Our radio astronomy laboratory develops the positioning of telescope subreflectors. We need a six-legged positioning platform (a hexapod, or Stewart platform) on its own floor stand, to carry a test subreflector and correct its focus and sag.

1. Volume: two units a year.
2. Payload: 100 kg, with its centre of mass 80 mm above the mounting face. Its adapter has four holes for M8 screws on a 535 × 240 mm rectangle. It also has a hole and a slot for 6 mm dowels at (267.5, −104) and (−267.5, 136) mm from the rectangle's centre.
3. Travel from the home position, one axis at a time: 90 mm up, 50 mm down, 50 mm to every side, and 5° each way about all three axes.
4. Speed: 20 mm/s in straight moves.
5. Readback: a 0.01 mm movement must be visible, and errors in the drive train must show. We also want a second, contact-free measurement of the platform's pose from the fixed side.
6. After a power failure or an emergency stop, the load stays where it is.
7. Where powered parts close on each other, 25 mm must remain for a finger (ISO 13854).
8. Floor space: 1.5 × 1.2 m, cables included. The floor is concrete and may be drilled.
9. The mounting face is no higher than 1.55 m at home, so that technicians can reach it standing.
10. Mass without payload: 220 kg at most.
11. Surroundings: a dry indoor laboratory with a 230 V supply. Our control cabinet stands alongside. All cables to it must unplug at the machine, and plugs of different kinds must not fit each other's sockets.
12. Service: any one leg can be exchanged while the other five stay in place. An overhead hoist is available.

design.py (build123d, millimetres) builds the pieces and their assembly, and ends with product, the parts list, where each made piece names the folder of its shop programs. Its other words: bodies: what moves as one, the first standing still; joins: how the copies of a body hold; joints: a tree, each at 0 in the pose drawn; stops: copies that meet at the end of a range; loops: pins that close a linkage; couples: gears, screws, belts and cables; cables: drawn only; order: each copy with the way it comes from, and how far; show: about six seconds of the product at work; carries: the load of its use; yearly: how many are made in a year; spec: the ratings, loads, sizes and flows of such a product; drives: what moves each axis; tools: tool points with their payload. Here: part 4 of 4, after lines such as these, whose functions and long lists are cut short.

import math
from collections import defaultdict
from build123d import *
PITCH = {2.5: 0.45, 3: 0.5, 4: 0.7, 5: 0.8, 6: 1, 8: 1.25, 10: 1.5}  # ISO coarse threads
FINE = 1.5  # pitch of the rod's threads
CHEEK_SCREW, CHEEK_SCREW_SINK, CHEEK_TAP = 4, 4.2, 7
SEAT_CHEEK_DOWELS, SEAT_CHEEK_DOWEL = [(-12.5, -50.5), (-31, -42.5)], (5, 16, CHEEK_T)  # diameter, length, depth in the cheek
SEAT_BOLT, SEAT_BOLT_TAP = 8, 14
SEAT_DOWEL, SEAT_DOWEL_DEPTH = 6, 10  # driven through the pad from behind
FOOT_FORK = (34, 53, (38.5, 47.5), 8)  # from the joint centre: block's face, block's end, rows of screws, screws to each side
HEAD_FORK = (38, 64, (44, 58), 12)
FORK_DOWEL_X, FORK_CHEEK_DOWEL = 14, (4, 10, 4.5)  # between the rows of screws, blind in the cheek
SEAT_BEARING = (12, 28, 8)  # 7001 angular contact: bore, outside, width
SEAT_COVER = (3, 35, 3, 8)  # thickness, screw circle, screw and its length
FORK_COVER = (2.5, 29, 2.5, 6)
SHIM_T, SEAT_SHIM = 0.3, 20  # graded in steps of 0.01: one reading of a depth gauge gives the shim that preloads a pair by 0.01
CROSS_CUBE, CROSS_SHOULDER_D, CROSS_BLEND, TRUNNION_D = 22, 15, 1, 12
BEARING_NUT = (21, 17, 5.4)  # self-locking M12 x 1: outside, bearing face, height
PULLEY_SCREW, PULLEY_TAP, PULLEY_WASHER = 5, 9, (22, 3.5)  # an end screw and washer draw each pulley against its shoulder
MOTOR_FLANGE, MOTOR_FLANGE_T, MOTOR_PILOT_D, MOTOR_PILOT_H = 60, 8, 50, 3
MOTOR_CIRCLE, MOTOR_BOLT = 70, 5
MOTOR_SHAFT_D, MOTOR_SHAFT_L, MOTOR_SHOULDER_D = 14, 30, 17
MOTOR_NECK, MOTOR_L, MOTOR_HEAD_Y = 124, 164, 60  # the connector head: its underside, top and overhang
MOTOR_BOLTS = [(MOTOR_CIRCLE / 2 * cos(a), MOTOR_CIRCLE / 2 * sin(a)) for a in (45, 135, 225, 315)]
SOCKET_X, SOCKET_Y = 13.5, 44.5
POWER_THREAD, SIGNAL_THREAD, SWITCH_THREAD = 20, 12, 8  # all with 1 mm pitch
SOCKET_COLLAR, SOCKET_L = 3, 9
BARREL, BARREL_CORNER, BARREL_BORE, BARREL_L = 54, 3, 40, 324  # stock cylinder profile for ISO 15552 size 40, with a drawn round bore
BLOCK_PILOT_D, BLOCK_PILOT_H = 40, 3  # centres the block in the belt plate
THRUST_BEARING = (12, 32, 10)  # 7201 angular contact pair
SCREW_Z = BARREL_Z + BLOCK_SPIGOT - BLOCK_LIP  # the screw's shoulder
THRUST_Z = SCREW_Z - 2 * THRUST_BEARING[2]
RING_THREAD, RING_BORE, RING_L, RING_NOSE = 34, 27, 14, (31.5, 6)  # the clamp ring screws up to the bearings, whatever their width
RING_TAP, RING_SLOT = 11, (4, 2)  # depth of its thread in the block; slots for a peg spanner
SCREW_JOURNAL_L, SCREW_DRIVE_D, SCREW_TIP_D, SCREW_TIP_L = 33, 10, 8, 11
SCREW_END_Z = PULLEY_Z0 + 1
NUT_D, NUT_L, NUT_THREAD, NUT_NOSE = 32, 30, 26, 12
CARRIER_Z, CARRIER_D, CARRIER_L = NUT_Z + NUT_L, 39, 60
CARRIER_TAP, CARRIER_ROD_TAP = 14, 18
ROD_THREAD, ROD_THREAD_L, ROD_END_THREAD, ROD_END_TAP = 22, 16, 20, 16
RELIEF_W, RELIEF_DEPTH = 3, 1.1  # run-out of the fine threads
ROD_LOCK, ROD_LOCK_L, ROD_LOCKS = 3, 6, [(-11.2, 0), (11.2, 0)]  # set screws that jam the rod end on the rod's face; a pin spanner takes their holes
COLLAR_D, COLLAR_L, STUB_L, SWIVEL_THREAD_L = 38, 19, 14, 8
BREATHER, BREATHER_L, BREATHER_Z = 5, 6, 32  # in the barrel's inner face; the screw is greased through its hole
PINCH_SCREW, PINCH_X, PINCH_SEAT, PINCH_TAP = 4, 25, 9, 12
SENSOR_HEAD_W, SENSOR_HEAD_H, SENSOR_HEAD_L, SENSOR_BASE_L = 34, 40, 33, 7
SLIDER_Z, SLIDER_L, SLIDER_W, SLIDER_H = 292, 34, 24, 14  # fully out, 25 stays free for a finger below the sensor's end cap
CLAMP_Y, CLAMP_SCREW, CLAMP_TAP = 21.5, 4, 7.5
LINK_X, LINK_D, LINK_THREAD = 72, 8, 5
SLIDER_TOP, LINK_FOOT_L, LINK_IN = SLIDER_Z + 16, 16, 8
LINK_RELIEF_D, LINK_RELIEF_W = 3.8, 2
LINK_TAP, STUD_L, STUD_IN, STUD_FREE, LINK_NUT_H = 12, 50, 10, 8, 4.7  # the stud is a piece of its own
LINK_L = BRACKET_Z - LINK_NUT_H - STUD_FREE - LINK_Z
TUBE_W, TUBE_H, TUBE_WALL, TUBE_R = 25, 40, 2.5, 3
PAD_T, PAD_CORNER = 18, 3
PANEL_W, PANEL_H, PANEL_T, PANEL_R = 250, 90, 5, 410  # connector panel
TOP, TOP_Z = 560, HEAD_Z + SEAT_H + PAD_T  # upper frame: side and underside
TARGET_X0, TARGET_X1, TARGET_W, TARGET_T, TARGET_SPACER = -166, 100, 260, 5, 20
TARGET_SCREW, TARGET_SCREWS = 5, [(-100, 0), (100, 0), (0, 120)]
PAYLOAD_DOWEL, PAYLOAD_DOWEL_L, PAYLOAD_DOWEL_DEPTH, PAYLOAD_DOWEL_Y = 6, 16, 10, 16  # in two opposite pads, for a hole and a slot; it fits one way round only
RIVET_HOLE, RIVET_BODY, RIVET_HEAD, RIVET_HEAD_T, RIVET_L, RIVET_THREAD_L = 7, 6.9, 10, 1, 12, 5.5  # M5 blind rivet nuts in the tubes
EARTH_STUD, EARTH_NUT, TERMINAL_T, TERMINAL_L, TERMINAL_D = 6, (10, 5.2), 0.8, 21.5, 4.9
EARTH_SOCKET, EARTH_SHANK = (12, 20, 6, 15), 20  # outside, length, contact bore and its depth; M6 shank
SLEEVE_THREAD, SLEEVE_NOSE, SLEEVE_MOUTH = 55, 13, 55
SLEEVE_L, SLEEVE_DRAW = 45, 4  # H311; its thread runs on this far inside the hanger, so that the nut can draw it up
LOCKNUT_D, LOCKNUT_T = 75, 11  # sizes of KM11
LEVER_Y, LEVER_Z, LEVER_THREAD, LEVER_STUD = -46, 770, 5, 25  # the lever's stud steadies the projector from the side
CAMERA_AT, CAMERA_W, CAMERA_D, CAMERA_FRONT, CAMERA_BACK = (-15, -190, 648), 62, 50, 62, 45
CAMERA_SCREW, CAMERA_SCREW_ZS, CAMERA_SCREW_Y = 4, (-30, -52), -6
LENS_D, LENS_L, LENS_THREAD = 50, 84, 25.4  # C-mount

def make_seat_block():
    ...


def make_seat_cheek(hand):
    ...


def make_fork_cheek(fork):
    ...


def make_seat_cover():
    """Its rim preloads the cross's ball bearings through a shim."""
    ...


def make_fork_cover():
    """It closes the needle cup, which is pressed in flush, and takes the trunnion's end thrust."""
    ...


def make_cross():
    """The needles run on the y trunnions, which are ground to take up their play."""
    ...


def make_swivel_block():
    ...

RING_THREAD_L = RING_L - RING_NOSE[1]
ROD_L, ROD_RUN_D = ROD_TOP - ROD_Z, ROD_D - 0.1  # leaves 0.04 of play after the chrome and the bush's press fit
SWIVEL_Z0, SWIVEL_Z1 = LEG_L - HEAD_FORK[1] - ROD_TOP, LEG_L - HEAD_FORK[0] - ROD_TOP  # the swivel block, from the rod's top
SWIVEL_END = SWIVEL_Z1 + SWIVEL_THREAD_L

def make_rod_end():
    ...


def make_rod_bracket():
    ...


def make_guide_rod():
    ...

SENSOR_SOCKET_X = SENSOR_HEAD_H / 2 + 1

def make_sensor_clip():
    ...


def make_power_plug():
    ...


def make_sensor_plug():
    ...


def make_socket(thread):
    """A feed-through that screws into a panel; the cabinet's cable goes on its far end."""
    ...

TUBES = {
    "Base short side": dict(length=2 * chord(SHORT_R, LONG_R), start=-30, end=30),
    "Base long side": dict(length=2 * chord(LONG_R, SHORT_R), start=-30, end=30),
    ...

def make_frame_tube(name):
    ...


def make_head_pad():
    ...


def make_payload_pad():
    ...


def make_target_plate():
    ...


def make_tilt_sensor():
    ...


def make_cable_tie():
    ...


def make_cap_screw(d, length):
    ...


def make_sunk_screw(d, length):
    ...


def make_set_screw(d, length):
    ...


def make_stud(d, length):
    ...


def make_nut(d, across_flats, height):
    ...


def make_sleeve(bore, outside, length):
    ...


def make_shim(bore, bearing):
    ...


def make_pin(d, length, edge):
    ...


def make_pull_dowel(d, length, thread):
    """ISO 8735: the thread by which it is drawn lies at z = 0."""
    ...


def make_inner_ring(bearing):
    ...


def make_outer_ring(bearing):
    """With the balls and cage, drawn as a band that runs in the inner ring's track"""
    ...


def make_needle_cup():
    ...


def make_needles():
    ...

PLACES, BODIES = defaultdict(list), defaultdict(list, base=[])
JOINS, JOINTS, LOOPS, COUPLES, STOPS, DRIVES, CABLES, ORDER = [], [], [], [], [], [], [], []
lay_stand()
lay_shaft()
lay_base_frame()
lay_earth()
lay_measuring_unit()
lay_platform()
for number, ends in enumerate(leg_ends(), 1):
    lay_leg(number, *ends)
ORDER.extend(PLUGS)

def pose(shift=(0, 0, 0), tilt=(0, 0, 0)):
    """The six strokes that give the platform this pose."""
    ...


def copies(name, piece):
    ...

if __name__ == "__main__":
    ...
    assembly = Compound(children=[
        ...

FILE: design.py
        *copies("Sensor clip", make_sensor_clip()),  # Sensor clip
        *copies("Clamp screw", make_cap_screw(CLAMP_SCREW, 16)),  # Clamp screw
        *copies("Guide rod", make_guide_rod()),  # Guide rod
        *copies("Guide stud", make_stud(LINK_THREAD, STUD_L)),  # Guide stud
        *copies("Guide nut", make_nut(LINK_THREAD, 8, LINK_NUT_H)),  # Guide nut
        *copies("Rod end", make_rod_end()),  # Rod end
        *copies("Rod lock screw", make_set_screw(ROD_LOCK, ROD_LOCK_L)),  # Rod lock screw
        *copies("Rod bracket", make_rod_bracket()),  # Rod bracket
        *copies("Pinch screw", make_cap_screw(PINCH_SCREW, 20)),  # Pinch screw
        *copies("Swivel block", make_swivel_block()),  # Swivel block
        *copies("Fork bearing cup", make_needle_cup()),  # Fork bearing cup
        *copies("Fork bearing needles", make_needles()),  # Fork bearing needles
        *copies("Foot cheek", make_fork_cheek(FOOT_FORK)),  # Foot cheek
        *copies("Cheek screw", make_cap_screw(CHEEK_SCREW, 10)),  # Cheek screw
        *copies("Fork cheek dowel", make_pin(*FORK_CHEEK_DOWEL[:2], 0.4)),  # Fork cheek dowel
        *copies("Seat cheek dowel", make_pin(*SEAT_CHEEK_DOWEL[:2], 0.5)),  # Seat cheek dowel
        *copies("Fork cover", make_fork_cover()),  # Fork cover
        *copies("Fork cover screw", make_sunk_screw(*FORK_COVER[2:])),  # Fork cover screw
        *copies("Seat cheek left", make_seat_cheek(1)),  # Seat cheek left
        *copies("Seat bearing inner ring", make_inner_ring(SEAT_BEARING)),  # Seat bearing inner ring
        *copies("Seat bearing outer ring", make_outer_ring(SEAT_BEARING)),  # Seat bearing outer ring
        *copies("Seat shim", make_shim(SEAT_SHIM, SEAT_BEARING)),  # Seat shim

        *copies("Seat cover", make_seat_cover()),  # Seat cover
        *copies("Seat cover screw", make_sunk_screw(*SEAT_COVER[2:])),  # Seat cover screw
        *copies("Seat cheek right", make_seat_cheek(-1)),  # Seat cheek right
        *copies("Cross", make_cross()),  # Cross
        *copies("Seat block", make_seat_block()),  # Seat block
        *copies("Seat dowel", make_pull_dowel(SEAT_DOWEL, PAD_T + SEAT_DOWEL_DEPTH, 4)),  # Seat dowel
        *copies("Seat bolt", make_cap_screw(SEAT_BOLT, 30)),  # Seat bolt
        *copies("Swivel cheek", make_fork_cheek(HEAD_FORK)),  # Swivel cheek
        *copies("Power plug", make_power_plug()),  # Power plug
        *copies("Power socket", make_socket(POWER_THREAD)),  # Power socket
        *copies("Encoder plug", make_power_plug()),  # Encoder plug
        *copies("Encoder socket", make_socket(POWER_THREAD)),  # Encoder socket
        *copies("Sensor plug", make_sensor_plug()),  # Sensor plug
        *copies("Top side", make_frame_tube("Top side")),  # Top side
        *copies("Top middle beam", make_frame_tube("Top middle beam")),  # Top middle beam
        *copies("Top back beam", make_frame_tube("Top back beam")),  # Top back beam
        *copies("Top tie", make_frame_tube("Top tie")),  # Top tie
        *copies("Head pad", make_head_pad()),  # Head pad
        *copies("Payload pad", make_payload_pad()),  # Payload pad
        *copies("Payload dowel", make_pin(PAYLOAD_DOWEL, PAYLOAD_DOWEL_L, 0.6)),  # Payload dowel
        *copies("Top brace", make_frame_tube("Top brace")),  # Top brace
        *copies("Inner top bearer", make_frame_tube("Inner top bearer")),  # Inner top bearer
        *copies("Outer top bearer", make_frame_tube("Outer top bearer")),  # Outer top bearer
        *copies("Tilt sensor", make_tilt_sensor()),  # Tilt sensor
        *copies("Cable tie", make_cable_tie()),  # Cable tie
        *copies("Target spacer", make_sleeve(5.3, 10, TARGET_SPACER)),  # Target spacer
        *copies("Target plate", make_target_plate()),  # Target plate
        *copies("Target screw", make_sunk_screw(TARGET_SCREW, 40)),  # Target screw
    ])

CREAM, BLACK_STEEL, BLACK_ALU = "#e2ddcc paint", "blackened steel", "black anodised"
S235, C45, ALU = "mild steel S235", "steel C45", "aluminium 6061-T6"


def made(material, finish, *names, **more):
    return {name: {"folder": name.lower().replace(" ", "_"), "material": material, "finish": finish, **more} for name in names}


def bought(name, material, finish, grams, *threads, **more):
    return {"bought": name, "material": material, "finish": finish, "grams": grams, **({"threads": list(threads)} if threads else {}), **more}


def thread(male, d, pitch, start, end):
    """start, end: points, or heights on the z axis."""
    return {"male": male, "d": d, "pitch": pitch, "from": start if isinstance(start, tuple) else (0, 0, start), "to": end if isinstance(end, tuple) else (0, 0, end)}


def bearing_rings(kind, number, size, grams):
    name = f"angular contact ball bearing {number}, {size[0]} x {size[1]} x {size[2]}, sealed"
    return {f"{kind} bearing {ring} ring": bought(name, "bearing steel", "bright steel", grams * share) for ring, share in (("inner", 0.3), ("outer", 0.7))}


def standard(finish, names):
    return {name: {"bought": size, "finish": finish} for name, size in names.items()}


def connectors(kind, size, rating, grams):
    """A cable plug and its feed-through."""
    return {
        kind + " plug": bought(f"circular cable plug M{size}, {rating}, straight", "PA6", "black plastic", grams, thread(False, size, 1, 0, SOCKET_L + 1)),
        kind + " socket": bought(f"circular feed-through socket M{size}, {rating}", "brass", "nickel", grams, thread(True, size, 1, SOCKET_COLLAR, SOCKET_END), thread(True, size, 1, 0, -PANEL_T - SOCKET_L)),
    }


SERVO = "AC servo motor 60 mm flange with tapped holes, 230 V 400 W 2.8 A, 1.27 N m, 3000 rpm, with thermal protector, 24 V spring brake 1.3 N m and 17-bit multi-turn encoder"
BALL_SCREW = "ground ball screw 16 x 5 with preloaded threaded-nose nut, thread 250 long, ends machined, 9 kN"
NEEDLE_BEARING = "drawn cup needle bearing HK1210, 12 x 16 x 10"
SENSOR = "magnetostrictive linear position sensor, profile type with slider, 175 mm, SSI 2 um, 24 V"
CAMERA = "industrial camera, 12 megapixel, GigE with power over Ethernet on an X-coded M12, C-mount, with dowel holes"
SOCKET_END = SOCKET_COLLAR + SOCKET_L

PIECES = {
    **made(S235, CREAM, *TUBES, "Hub", "Foot pad", "Head pad", "Hanger pad", "Payload pad", "Connector panel", "Connector shelf", "Near post cap", "Far post cap", "Post pad", "Hanger", "Shaft flange"),
    **made(S235, "black paint", "Floor tie", "Floor rail"),
    **made(S235, BLACK_STEEL, "Cross shaft"),
    **made("structural steel S355", "black paint", "Camera arm"),
    **made(C45, BLACK_STEEL, "Seat block", "Seat cheek left", "Seat cheek right", "Foot cheek", "Swivel cheek", "Foot block", "Swivel block", "Seat cover", "Fork cover", "Pulley spacer"),
    **made(C45, BLACK_STEEL, "Clamp ring", threads=[thread(True, RING_THREAD, FINE, 0, RING_THREAD_L)]),
    **made("case-hardening steel 16MnCr5", BLACK_STEEL, "Cross"),
    **made(C45, BLACK_STEEL, "Rod end", threads=[thread(True, ROD_END_THREAD, FINE, -STUB_L, -RELIEF_W), thread(True, TRUNNION_D, 1, SWIVEL_Z1 - 1, SWIVEL_END)]),
    **made(C45, "chrome", "Piston rod", threads=[thread(True, ROD_THREAD, FINE, -ROD_THREAD_L, -RELIEF_W), thread(False, ROD_END_THREAD, FINE, ROD_L - ROD_END_TAP, ROD_L)]),
    **made("stainless steel 303", "stainless steel", "Guide rod", threads=[thread(True, LINK_THREAD, PITCH[LINK_THREAD], -LINK_FOOT_L, -LINK_RELIEF_W), thread(False, LINK_THREAD, PITCH[LINK_THREAD], LINK_L - LINK_TAP, LINK_L)]),
    **made(ALU, BLACK_ALU, "Belt housing", "Belt plate", "Front cap", "Rod bracket", "Box front", "Box side", "Box deck", "Saddle"),
    **made(ALU, BLACK_ALU, "Rear block", threads=[thread(False, RING_THREAD, FINE, -BLOCK_PILOT_H, RING_TAP - BLOCK_PILOT_H)]),
    **made(ALU, "aluminium", "Carrier", threads=[thread(False, NUT_THREAD, FINE, 0, CARRIER_TAP), thread(False, ROD_THREAD, FINE, CARRIER_L - CARRIER_ROD_TAP, CARRIER_L)]),
    **made(ALU, "#a3a39f paint", "Target plate"),
    **made("aluminium 6063-T6", "aluminium", "Barrel"),
    **made("phosphor bronze", "bronze", "Rod bush"),
    **made("brass C260", "brass", "Name plate"),
    **made("acetal (POM)", "white plastic", "Shoe", "Tip support"),
    "Servo motor": bought(SERVO, "aluminium", "#414b3a paint", 1500, *(thread(True, POWER_THREAD, 1, (x, SOCKET_Y, MOTOR_NECK - SOCKET_COLLAR), (x, SOCKET_Y, MOTOR_NECK - SOCKET_END)) for x in (-SOCKET_X, SOCKET_X)), *(thread(False, MOTOR_BOLT, PITCH[MOTOR_BOLT], (x, y, 0), (x, y, MOTOR_FLANGE_T)) for x, y in MOTOR_BOLTS)),
    "Motor rotor": bought(SERVO, "steel", "bright steel", 400, thread(False, PULLEY_SCREW, PITCH[PULLEY_SCREW], -MOTOR_SHAFT_L, PULLEY_TAP - MOTOR_SHAFT_L)),
    "Rating plate": bought(SERVO, "aluminium", "aluminium", 2),
    "Ball screw": bought(BALL_SCREW, "bearing steel", "bright steel", 400, thread(True, THRUST_BEARING[0], 1, -SCREW_JOURNAL_L, THRUST_Z - SCREW_Z + 1), thread(False, PULLEY_SCREW, PITCH[PULLEY_SCREW], SCREW_END_Z - SCREW_Z, SCREW_END_Z - SCREW_Z + PULLEY_TAP)),
    "Ball nut": bought(BALL_SCREW, "bearing steel", "grey steel", 160, thread(True, NUT_THREAD, FINE, NUT_L, NUT_L + NUT_NOSE)),
    **bearing_rings("Seat", "7001", SEAT_BEARING, 21),
    "Fork bearing cup": bought(NEEDLE_BEARING, "case-hardened sheet steel", "bright steel", 2.53),
    "Fork bearing needles": bought(NEEDLE_BEARING, "bearing steel 100Cr6 needles in a steel cage", "bright steel", 2.07),
    **bearing_rings("Thrust", "7201", THRUST_BEARING, 36),
    "Belt": bought("timing belt round-tooth 5 mm, 15 wide, endless, 265 long, 53 teeth", "rubber", "black rubber", 14, flexible=True),
    "Screw pulley": bought("timing pulley HTD 5M, 36 teeth, 15 mm belt, bore 10, keyway", "aluminium 6061", "aluminium", 125),
    "Motor pulley": bought("timing pulley HTD 5M, 18 teeth, 15 mm belt, bore 14, keyway", "aluminium 6061", "aluminium", 27),
    "Pulley washer": bought("countersunk shaft-end washer for M5, 22 x 3.5", "steel", BLACK_STEEL, 9),
    "Screw key": bought("round-ended shaft key 3 x 3 x 14", C45, "bright steel", 1),
    "Motor key": bought("round-ended shaft key 5 x 5 x 20", C45, "bright steel", 3.7),
    "Locknut": bought("self-locking slotted bearing nut M12 x 1, 21 x 5.4, with friction ring", "steel", "bright steel", 8, thread(False, TRUNNION_D, 1, 0, BEARING_NUT[2])),
    "Seat shim": bought("precision shim ring 20 x 28 x 0.3, from a set graded in steps of 0.01", "steel strip, cold rolled", "steel", 0.7),
    "Seat dowel": bought("hardened pull dowel ISO 8735, 6 m6 x 28", "hardened steel", "bright steel", 5.6),
    "Hanger pin": bought("hardened pull dowel ISO 8735, 12 m6 x 80", "hardened steel", "bright steel", 69),
    "Hanger spring washer": bought("spring lock washer M8, DIN 127 B, 8.1 x 14.8 x 2", "spring steel", CREAM, 1.9),
    "Breather": bought("flush breather plug M5 x 6 with a sintered filter", "brass", "brass", 0.7, thread(True, BREATHER, PITCH[BREATHER], 0, -BREATHER_L)),
    "Circlip": bought("shaft circlip DIN 471 8 x 0.8, groove 7.6 x 0.9", "spring steel", "blackened spring steel", 0.24, flexible=True),
    "Bumper": bought("polyurethane buffer ring 38 x 26 x 10, 55 Shore D", "TPU", "#c9a24a plastic", 7),
    "Wiper": bought("rod wiper 25 x 32 x 5/7, polyurethane lip in a steel case", "TPU", "black rubber", 4),
    "Sensor rail": bought(SENSOR, "aluminium", "aluminium", 280),
    "Sensor head": bought(SENSOR, "aluminium", "#b5323c paint", 90),
    "Sensor base": bought(SENSOR, "zinc", "grey paint", 40, thread(True, SIGNAL_THREAD, 1, (SENSOR_SOCKET_X, 0, -SENSOR_BASE_L - SOCKET_COLLAR), (SENSOR_SOCKET_X, 0, -SENSOR_BASE_L - SOCKET_END))),
    "Sensor end": bought(SENSOR, "PA6", "dark grey plastic", 10),
    "Sensor slider": bought(SENSOR, "zinc", "#55565a paint", 35, thread(False, LINK_THREAD, PITCH[LINK_THREAD], (LINK_X - BARREL / 2, 0, SLIDER_TOP - SLIDER_Z), (LINK_X - BARREL / 2, 0, SLIDER_TOP - SLIDER_Z - LINK_IN - 2))),
    "Sensor clamp": bought("insulating mounting clamp for a profile housing, 28 x 12 x 8", "PA6-GF30", "black plastic", 3),
    "Sensor clip": bought("pressure plate for a mounting clamp, 14 x 14", "stainless steel 304", "stainless steel", 4),
    "Limit switch": bought("magnetic cylinder switch for a T-slot, with clamp screw, 24 V PNP", "PA6", "black plastic", 8),
    "Power plug": bought("circular metal cable plug M20 x 1, keyed, 8 pins, 250 V 10 A", "brass", "nickel", 85, thread(False, POWER_THREAD, 1, 0, SOCKET_L + 1)),
    "Power socket": bought("circular feed-through socket M20 x 1, keyed, 8 pins, 250 V 10 A", "brass", "nickel", 35, thread(True, POWER_THREAD, 1, SOCKET_COLLAR, SOCKET_END), thread(True, POWER_THREAD, 1, 0, -PANEL_T - SOCKET_L)),
    "Encoder plug": bought("circular metal cable plug M20 x 1, keyed unlike the power plug, 12 pins, 30 V 2 A", "brass", "nickel", 85, thread(False, POWER_THREAD, 1, 0, SOCKET_L + 1)),
    "Encoder socket": bought("circular feed-through socket M20 x 1, keyed unlike the power socket, 12 pins, 30 V 2 A", "brass", "nickel", 35, thread(True, POWER_THREAD, 1, SOCKET_COLLAR, SOCKET_END), thread(True, POWER_THREAD, 1, 0, -PANEL_T - SOCKET_L)),
    **connectors("Signal", SIGNAL_THREAD, "A-coded, 8 pins, shielded, 30 V 2 A", 14),
    **connectors("Camera", SIGNAL_THREAD, "X-coded, 8 pins, shielded, Cat 6A, 60 V 0.5 A", 14),
    **connectors("Projector", SIGNAL_THREAD, "T-coded, 4 pins, 63 V 12 A", 14),
    **connectors("Trigger", SIGNAL_THREAD, "B-coded, 5 pins, 60 V 4 A", 14),
    **connectors("CAN", SIGNAL_THREAD, "A-coded, 5 pins, shielded, 60 V 4 A", 14),
    **connectors("Outward limit", SWITCH_THREAD, "keyed, 3 pins, 60 V 3 A", 7),
    **connectors("Return limit", SWITCH_THREAD, "keyed, 4 pins, 30 V 3 A", 7),
    "Sensor plug": bought("circular cable plug M12, A-coded, 8 pins, shielded, 30 V 2 A, angled", "PA6", "dark grey plastic", 16, thread(False, SIGNAL_THREAD, 1, 0, SOCKET_L + 1)),
    "Adapter sleeve": bought("slit taper clamp sleeve (adapter sleeve) for a 50 shaft, 1:12, M55 x 2", "steel", "bright steel", 205, thread(True, SLEEVE_THREAD, 2, -SLEEVE_DRAW, SLEEVE_NOSE)),
    "Shaft pin": bought("heavy slotted roll pin, 10 across, 70 long, wall 2", "spring steel", "blackened spring steel", 27),
    "Sleeve nut": bought("self-locking slotted locknut M55 x 2, 75 x 11, with friction ring", "steel", CREAM, 160, thread(False, SLEEVE_THREAD, 2, 0, LOCKNUT_T)),
    "Projector": bought("structured-light laser projector, class 2, 24 V 10 W", "aluminium", "#8d9094 paint", 1600),
    "Clamp lever": bought("adjustable clamping lever M5 x 25, lever 45 mm, zinc", "zinc", "#9a9a96 paint", 38, thread(True, LEVER_THREAD, PITCH[LEVER_THREAD], 0, -LEVER_STUD)),
    "Camera front": bought(CAMERA, "aluminium", "#26272a paint", 260, thread(False, LENS_THREAD, 25.4 / 32, 0, -6), *(thread(False, CAMERA_SCREW, PITCH[CAMERA_SCREW], (CAMERA_W / 2, CAMERA_SCREW_Y, z), (CAMERA_W / 2 - 9, CAMERA_SCREW_Y, z)) for z in CAMERA_SCREW_ZS)),
    "Camera back": bought(CAMERA, "aluminium", "#e0551c paint", 170, thread(True, SIGNAL_THREAD, 1, -CAMERA_BACK - SOCKET_COLLAR, -CAMERA_BACK - SOCKET_END)),
    "Lens": bought("machine vision lens 8 mm, C-mount", "aluminium", "black paint", 280, thread(True, LENS_THREAD, 25.4 / 32, 0, -4)),
    "Thumb screw": bought("knurled thumb screw M4 x 12, with collar, head 16 x 9.5", "steel", BLACK_STEEL, 9, thread(True, CAMERA_SCREW, PITCH[CAMERA_SCREW], 0, -12)),
    "Tilt sensor": bought("two-axis inclinometer, CAN bus, 24 V", "aluminium", "black paint", 45),
    "Cable tie": bought("cable tie 3.6 x 200, nylon, 180 N", "PA6", "black plastic", 0.8, flexible=True),
    "Cable wrap": bought("PVC tape 22 wide, wound round the cable as a tag", "PVC", "white plastic", 1.5, flexible=True),
    "Cable mount": bought("self-adhesive cable mount 19 x 19, with its tie drawn to 11", "PA6", "black plastic", 1.2),
    "Lead mount": bought("self-adhesive cable mount 19 x 19, with its tie drawn to 6", "PA6", "black plastic", 1),
    "Earth terminal": bought("insulated ring lug for an M6 stud and 2.5 mm2 wire", "copper, tinned", "tin", 1.2),
    "Earth socket": bought("single-pole locking earth socket, 6 mm contact, with M6 x 20 shank", "brass", "nickel", 22, thread(True, EARTH_STUD, PITCH[EARTH_STUD], 0, -EARTH_SHANK)),
    "Rivet nut": bought("blind rivet nut M5, flat head, sheet 0.5-3, steel", "zinc steel", "zinc steel", 2, thread(False, TARGET_SCREW, PITCH[TARGET_SCREW], RIVET_THREAD_L - RIVET_L, -RIVET_L)),
    "Rail plug": bought("ribbed tube end plug for tube 110 x 50 x 3", "polyethylene", "black plastic", 33),
    "Target spacer": bought("round spacer M5 x 20, bore 5.3, outside 10, aluminium", "aluminium", "aluminium", 3),
    **standard(BLACK_STEEL, {"Cheek screw": "ISO4762 M4x10", "Seat cover screw": "ISO10642 M3x8", "Fork cover screw": "ISO10642 M2.5x6", "Seat bolt": "ISO4762 M8x30", "Foot screw": "ISO10642 M5x16", "Housing screw": "ISO4762 M5x40", "Tie screw": "ISO4762 M6x45", "Cap screw": "ISO4762 M6x16", "Motor bolt": "ISO4762 M5x12", "Motor washer": "ISO7089 M5", "Pinch screw": "ISO4762 M4x20", "Pulley screw": "ISO10642 M5x12", "Carrier lock screw": "ISO4026 M4x6", "Rod lock screw": "ISO4026 M3x6", "Box screw": "ISO10642 M3x14", "Box corner screw": "ISO4762 M3x10", "Saddle screw": "ISO4762 M6x40", "Deck screw": "ISO10642 M6x20", "Projector screw": "ISO4762 M5x12", "Arm screw": "ISO4762 M5x20"}),
    **standard("stainless steel", {"Clamp screw": "ISO4762 M4x16", "Guide stud": "ROD M5x50", "Guide nut": "ISO4032 M5", "Target screw": "ISO10642 M5x40", "Payload dowel": "ISO2338 6x16", "Seat cheek dowel": "ISO2338 5x16", "Fork cheek dowel": "ISO2338 4x10", "Camera dowel": "ISO2338 3x10", "Housing dowel": "ISO2338 4x12", "Magnet": "MAGNET 8x3"}),
    **standard("zinc steel", {"Earth stud": "ISO4762 M6x20", "Earth nut": "ISO4032 M6", "Earth washer": "DIN137 M6"}),
    **standard(CREAM, {"Hanger bolt": "ISO4762 M8x30", "Hanger washer": "ISO7089 M8", "Flange bolt": "ISO4762 M8x20"}),
}

product = {
    "name": "Six-leg subreflector positioner",
    "yearly": 2,
    "pieces": PIECES,
    "bodies": dict(BODIES),
    "joins": JOINS,
    "joints": JOINTS,  # the slide is the only driven joint of a leg; the controller refuses any set of strokes that takes a pivot or swivel past its range
    "loops": LOOPS,  # the last pivots of legs 2 to 6, which are hinges with the range of leg 1's
    "couples": COUPLES,
    "stops": STOPS,
    "drives": DRIVES,
    "tools": [{"on": "Top middle beam-1", "at": [0, 0, round(TOP_Z + TUBE_H + PAD_T, 1)], "payload_kg": 100}],  # the middle of the payload pads' plane
    # The cabinet is left out; every cable ends at a socket on the base frame's three panels or on the near post's shelf.
    # Rails: 230 V AC from the isolator, a 16 A breaker and an RCD to six servo drives; 24 V 10 A from the cabinet's supply, through 2 A fuses, to brakes, sensors and projector; 48 V 0.35 A, limited by its PoE injector (IEEE 802.3af), to the camera.
    # Each motor: its drive's three phases (2.8 A, limited to 3.6 A), earth, thermal protector and the 24 V 0.3 A brake output, by one 9 mm cable with 10 A plugs.
    # Each motor encoder: its drive's feedback input, 5 V, by the second 9 mm cable, whose plugs are keyed differently.
    # Each stroke sensor: its drive's second encoder input (SSI, 24 V 0.1 A), by a 5 mm cable.
    # Each limit switch: its drive's travel-limit inputs, 24 V, by a 2.5 mm lead; the outward one has a 3-pin M8 plug and the return one a 4-pin, so they can't be swapped.
    # Projector (24 V 0.5 A, T-coded; trigger, B-coded), camera (Ethernet with 48 V, X-coded) and inclinometer (CAN in and out, A-coded): the measuring computer. No plug fits another kind's socket.
    # Earth: each motor by its own cable; the base frame by a locking single-pole plug at each panel, and the stand by a 2.5 mm2 lead from there.
    # The cabinet's stop button opens a two-channel safety relay, which takes the torque off all six drives and drops all six brakes.
    # The six drives' ready contacts lie in series in the same circuit: a limit switch, a following error or a stroke sensor that disagrees with its motor's encoder stops all legs at once.
    # The joints are unguarded and can pinch: nobody reaches in while the drives are on.
    "cables": CABLES,
    # The platform hangs level on a hoist until all six legs are in. Each leg slides in sideways alone and is bolted at both ends, then its dowels are driven; it comes out the same way.
    # A belt is tensioned on the bench, with the housing off, by pulling the motor along its slots. The sleeve nuts get their 200 N m once the base frame is bolted on.
    "order": ORDER,
    "show": [
        {"move": pose((0, 0, 100)), "seconds": 1.2},
        {"move": pose((0, 0, -55)), "seconds": 1.6},
        {"move": pose((50, 0, 0), (0, 5, 0)), "seconds": 1.2},
        {"move": pose((0, 50, 0), (-5, 0, 0)), "seconds": 1},
        {"move": pose((-50, 0, 0), (0, -5, 5)), "seconds": 1},
        {"move": pose(), "seconds": 1},
    ],
    "carries": [{"on": [f"Payload pad-{k}" for k in range(1, 5)], "newtons": 1000}],  # the subreflector
    "spec": {"grams": 195000},
}
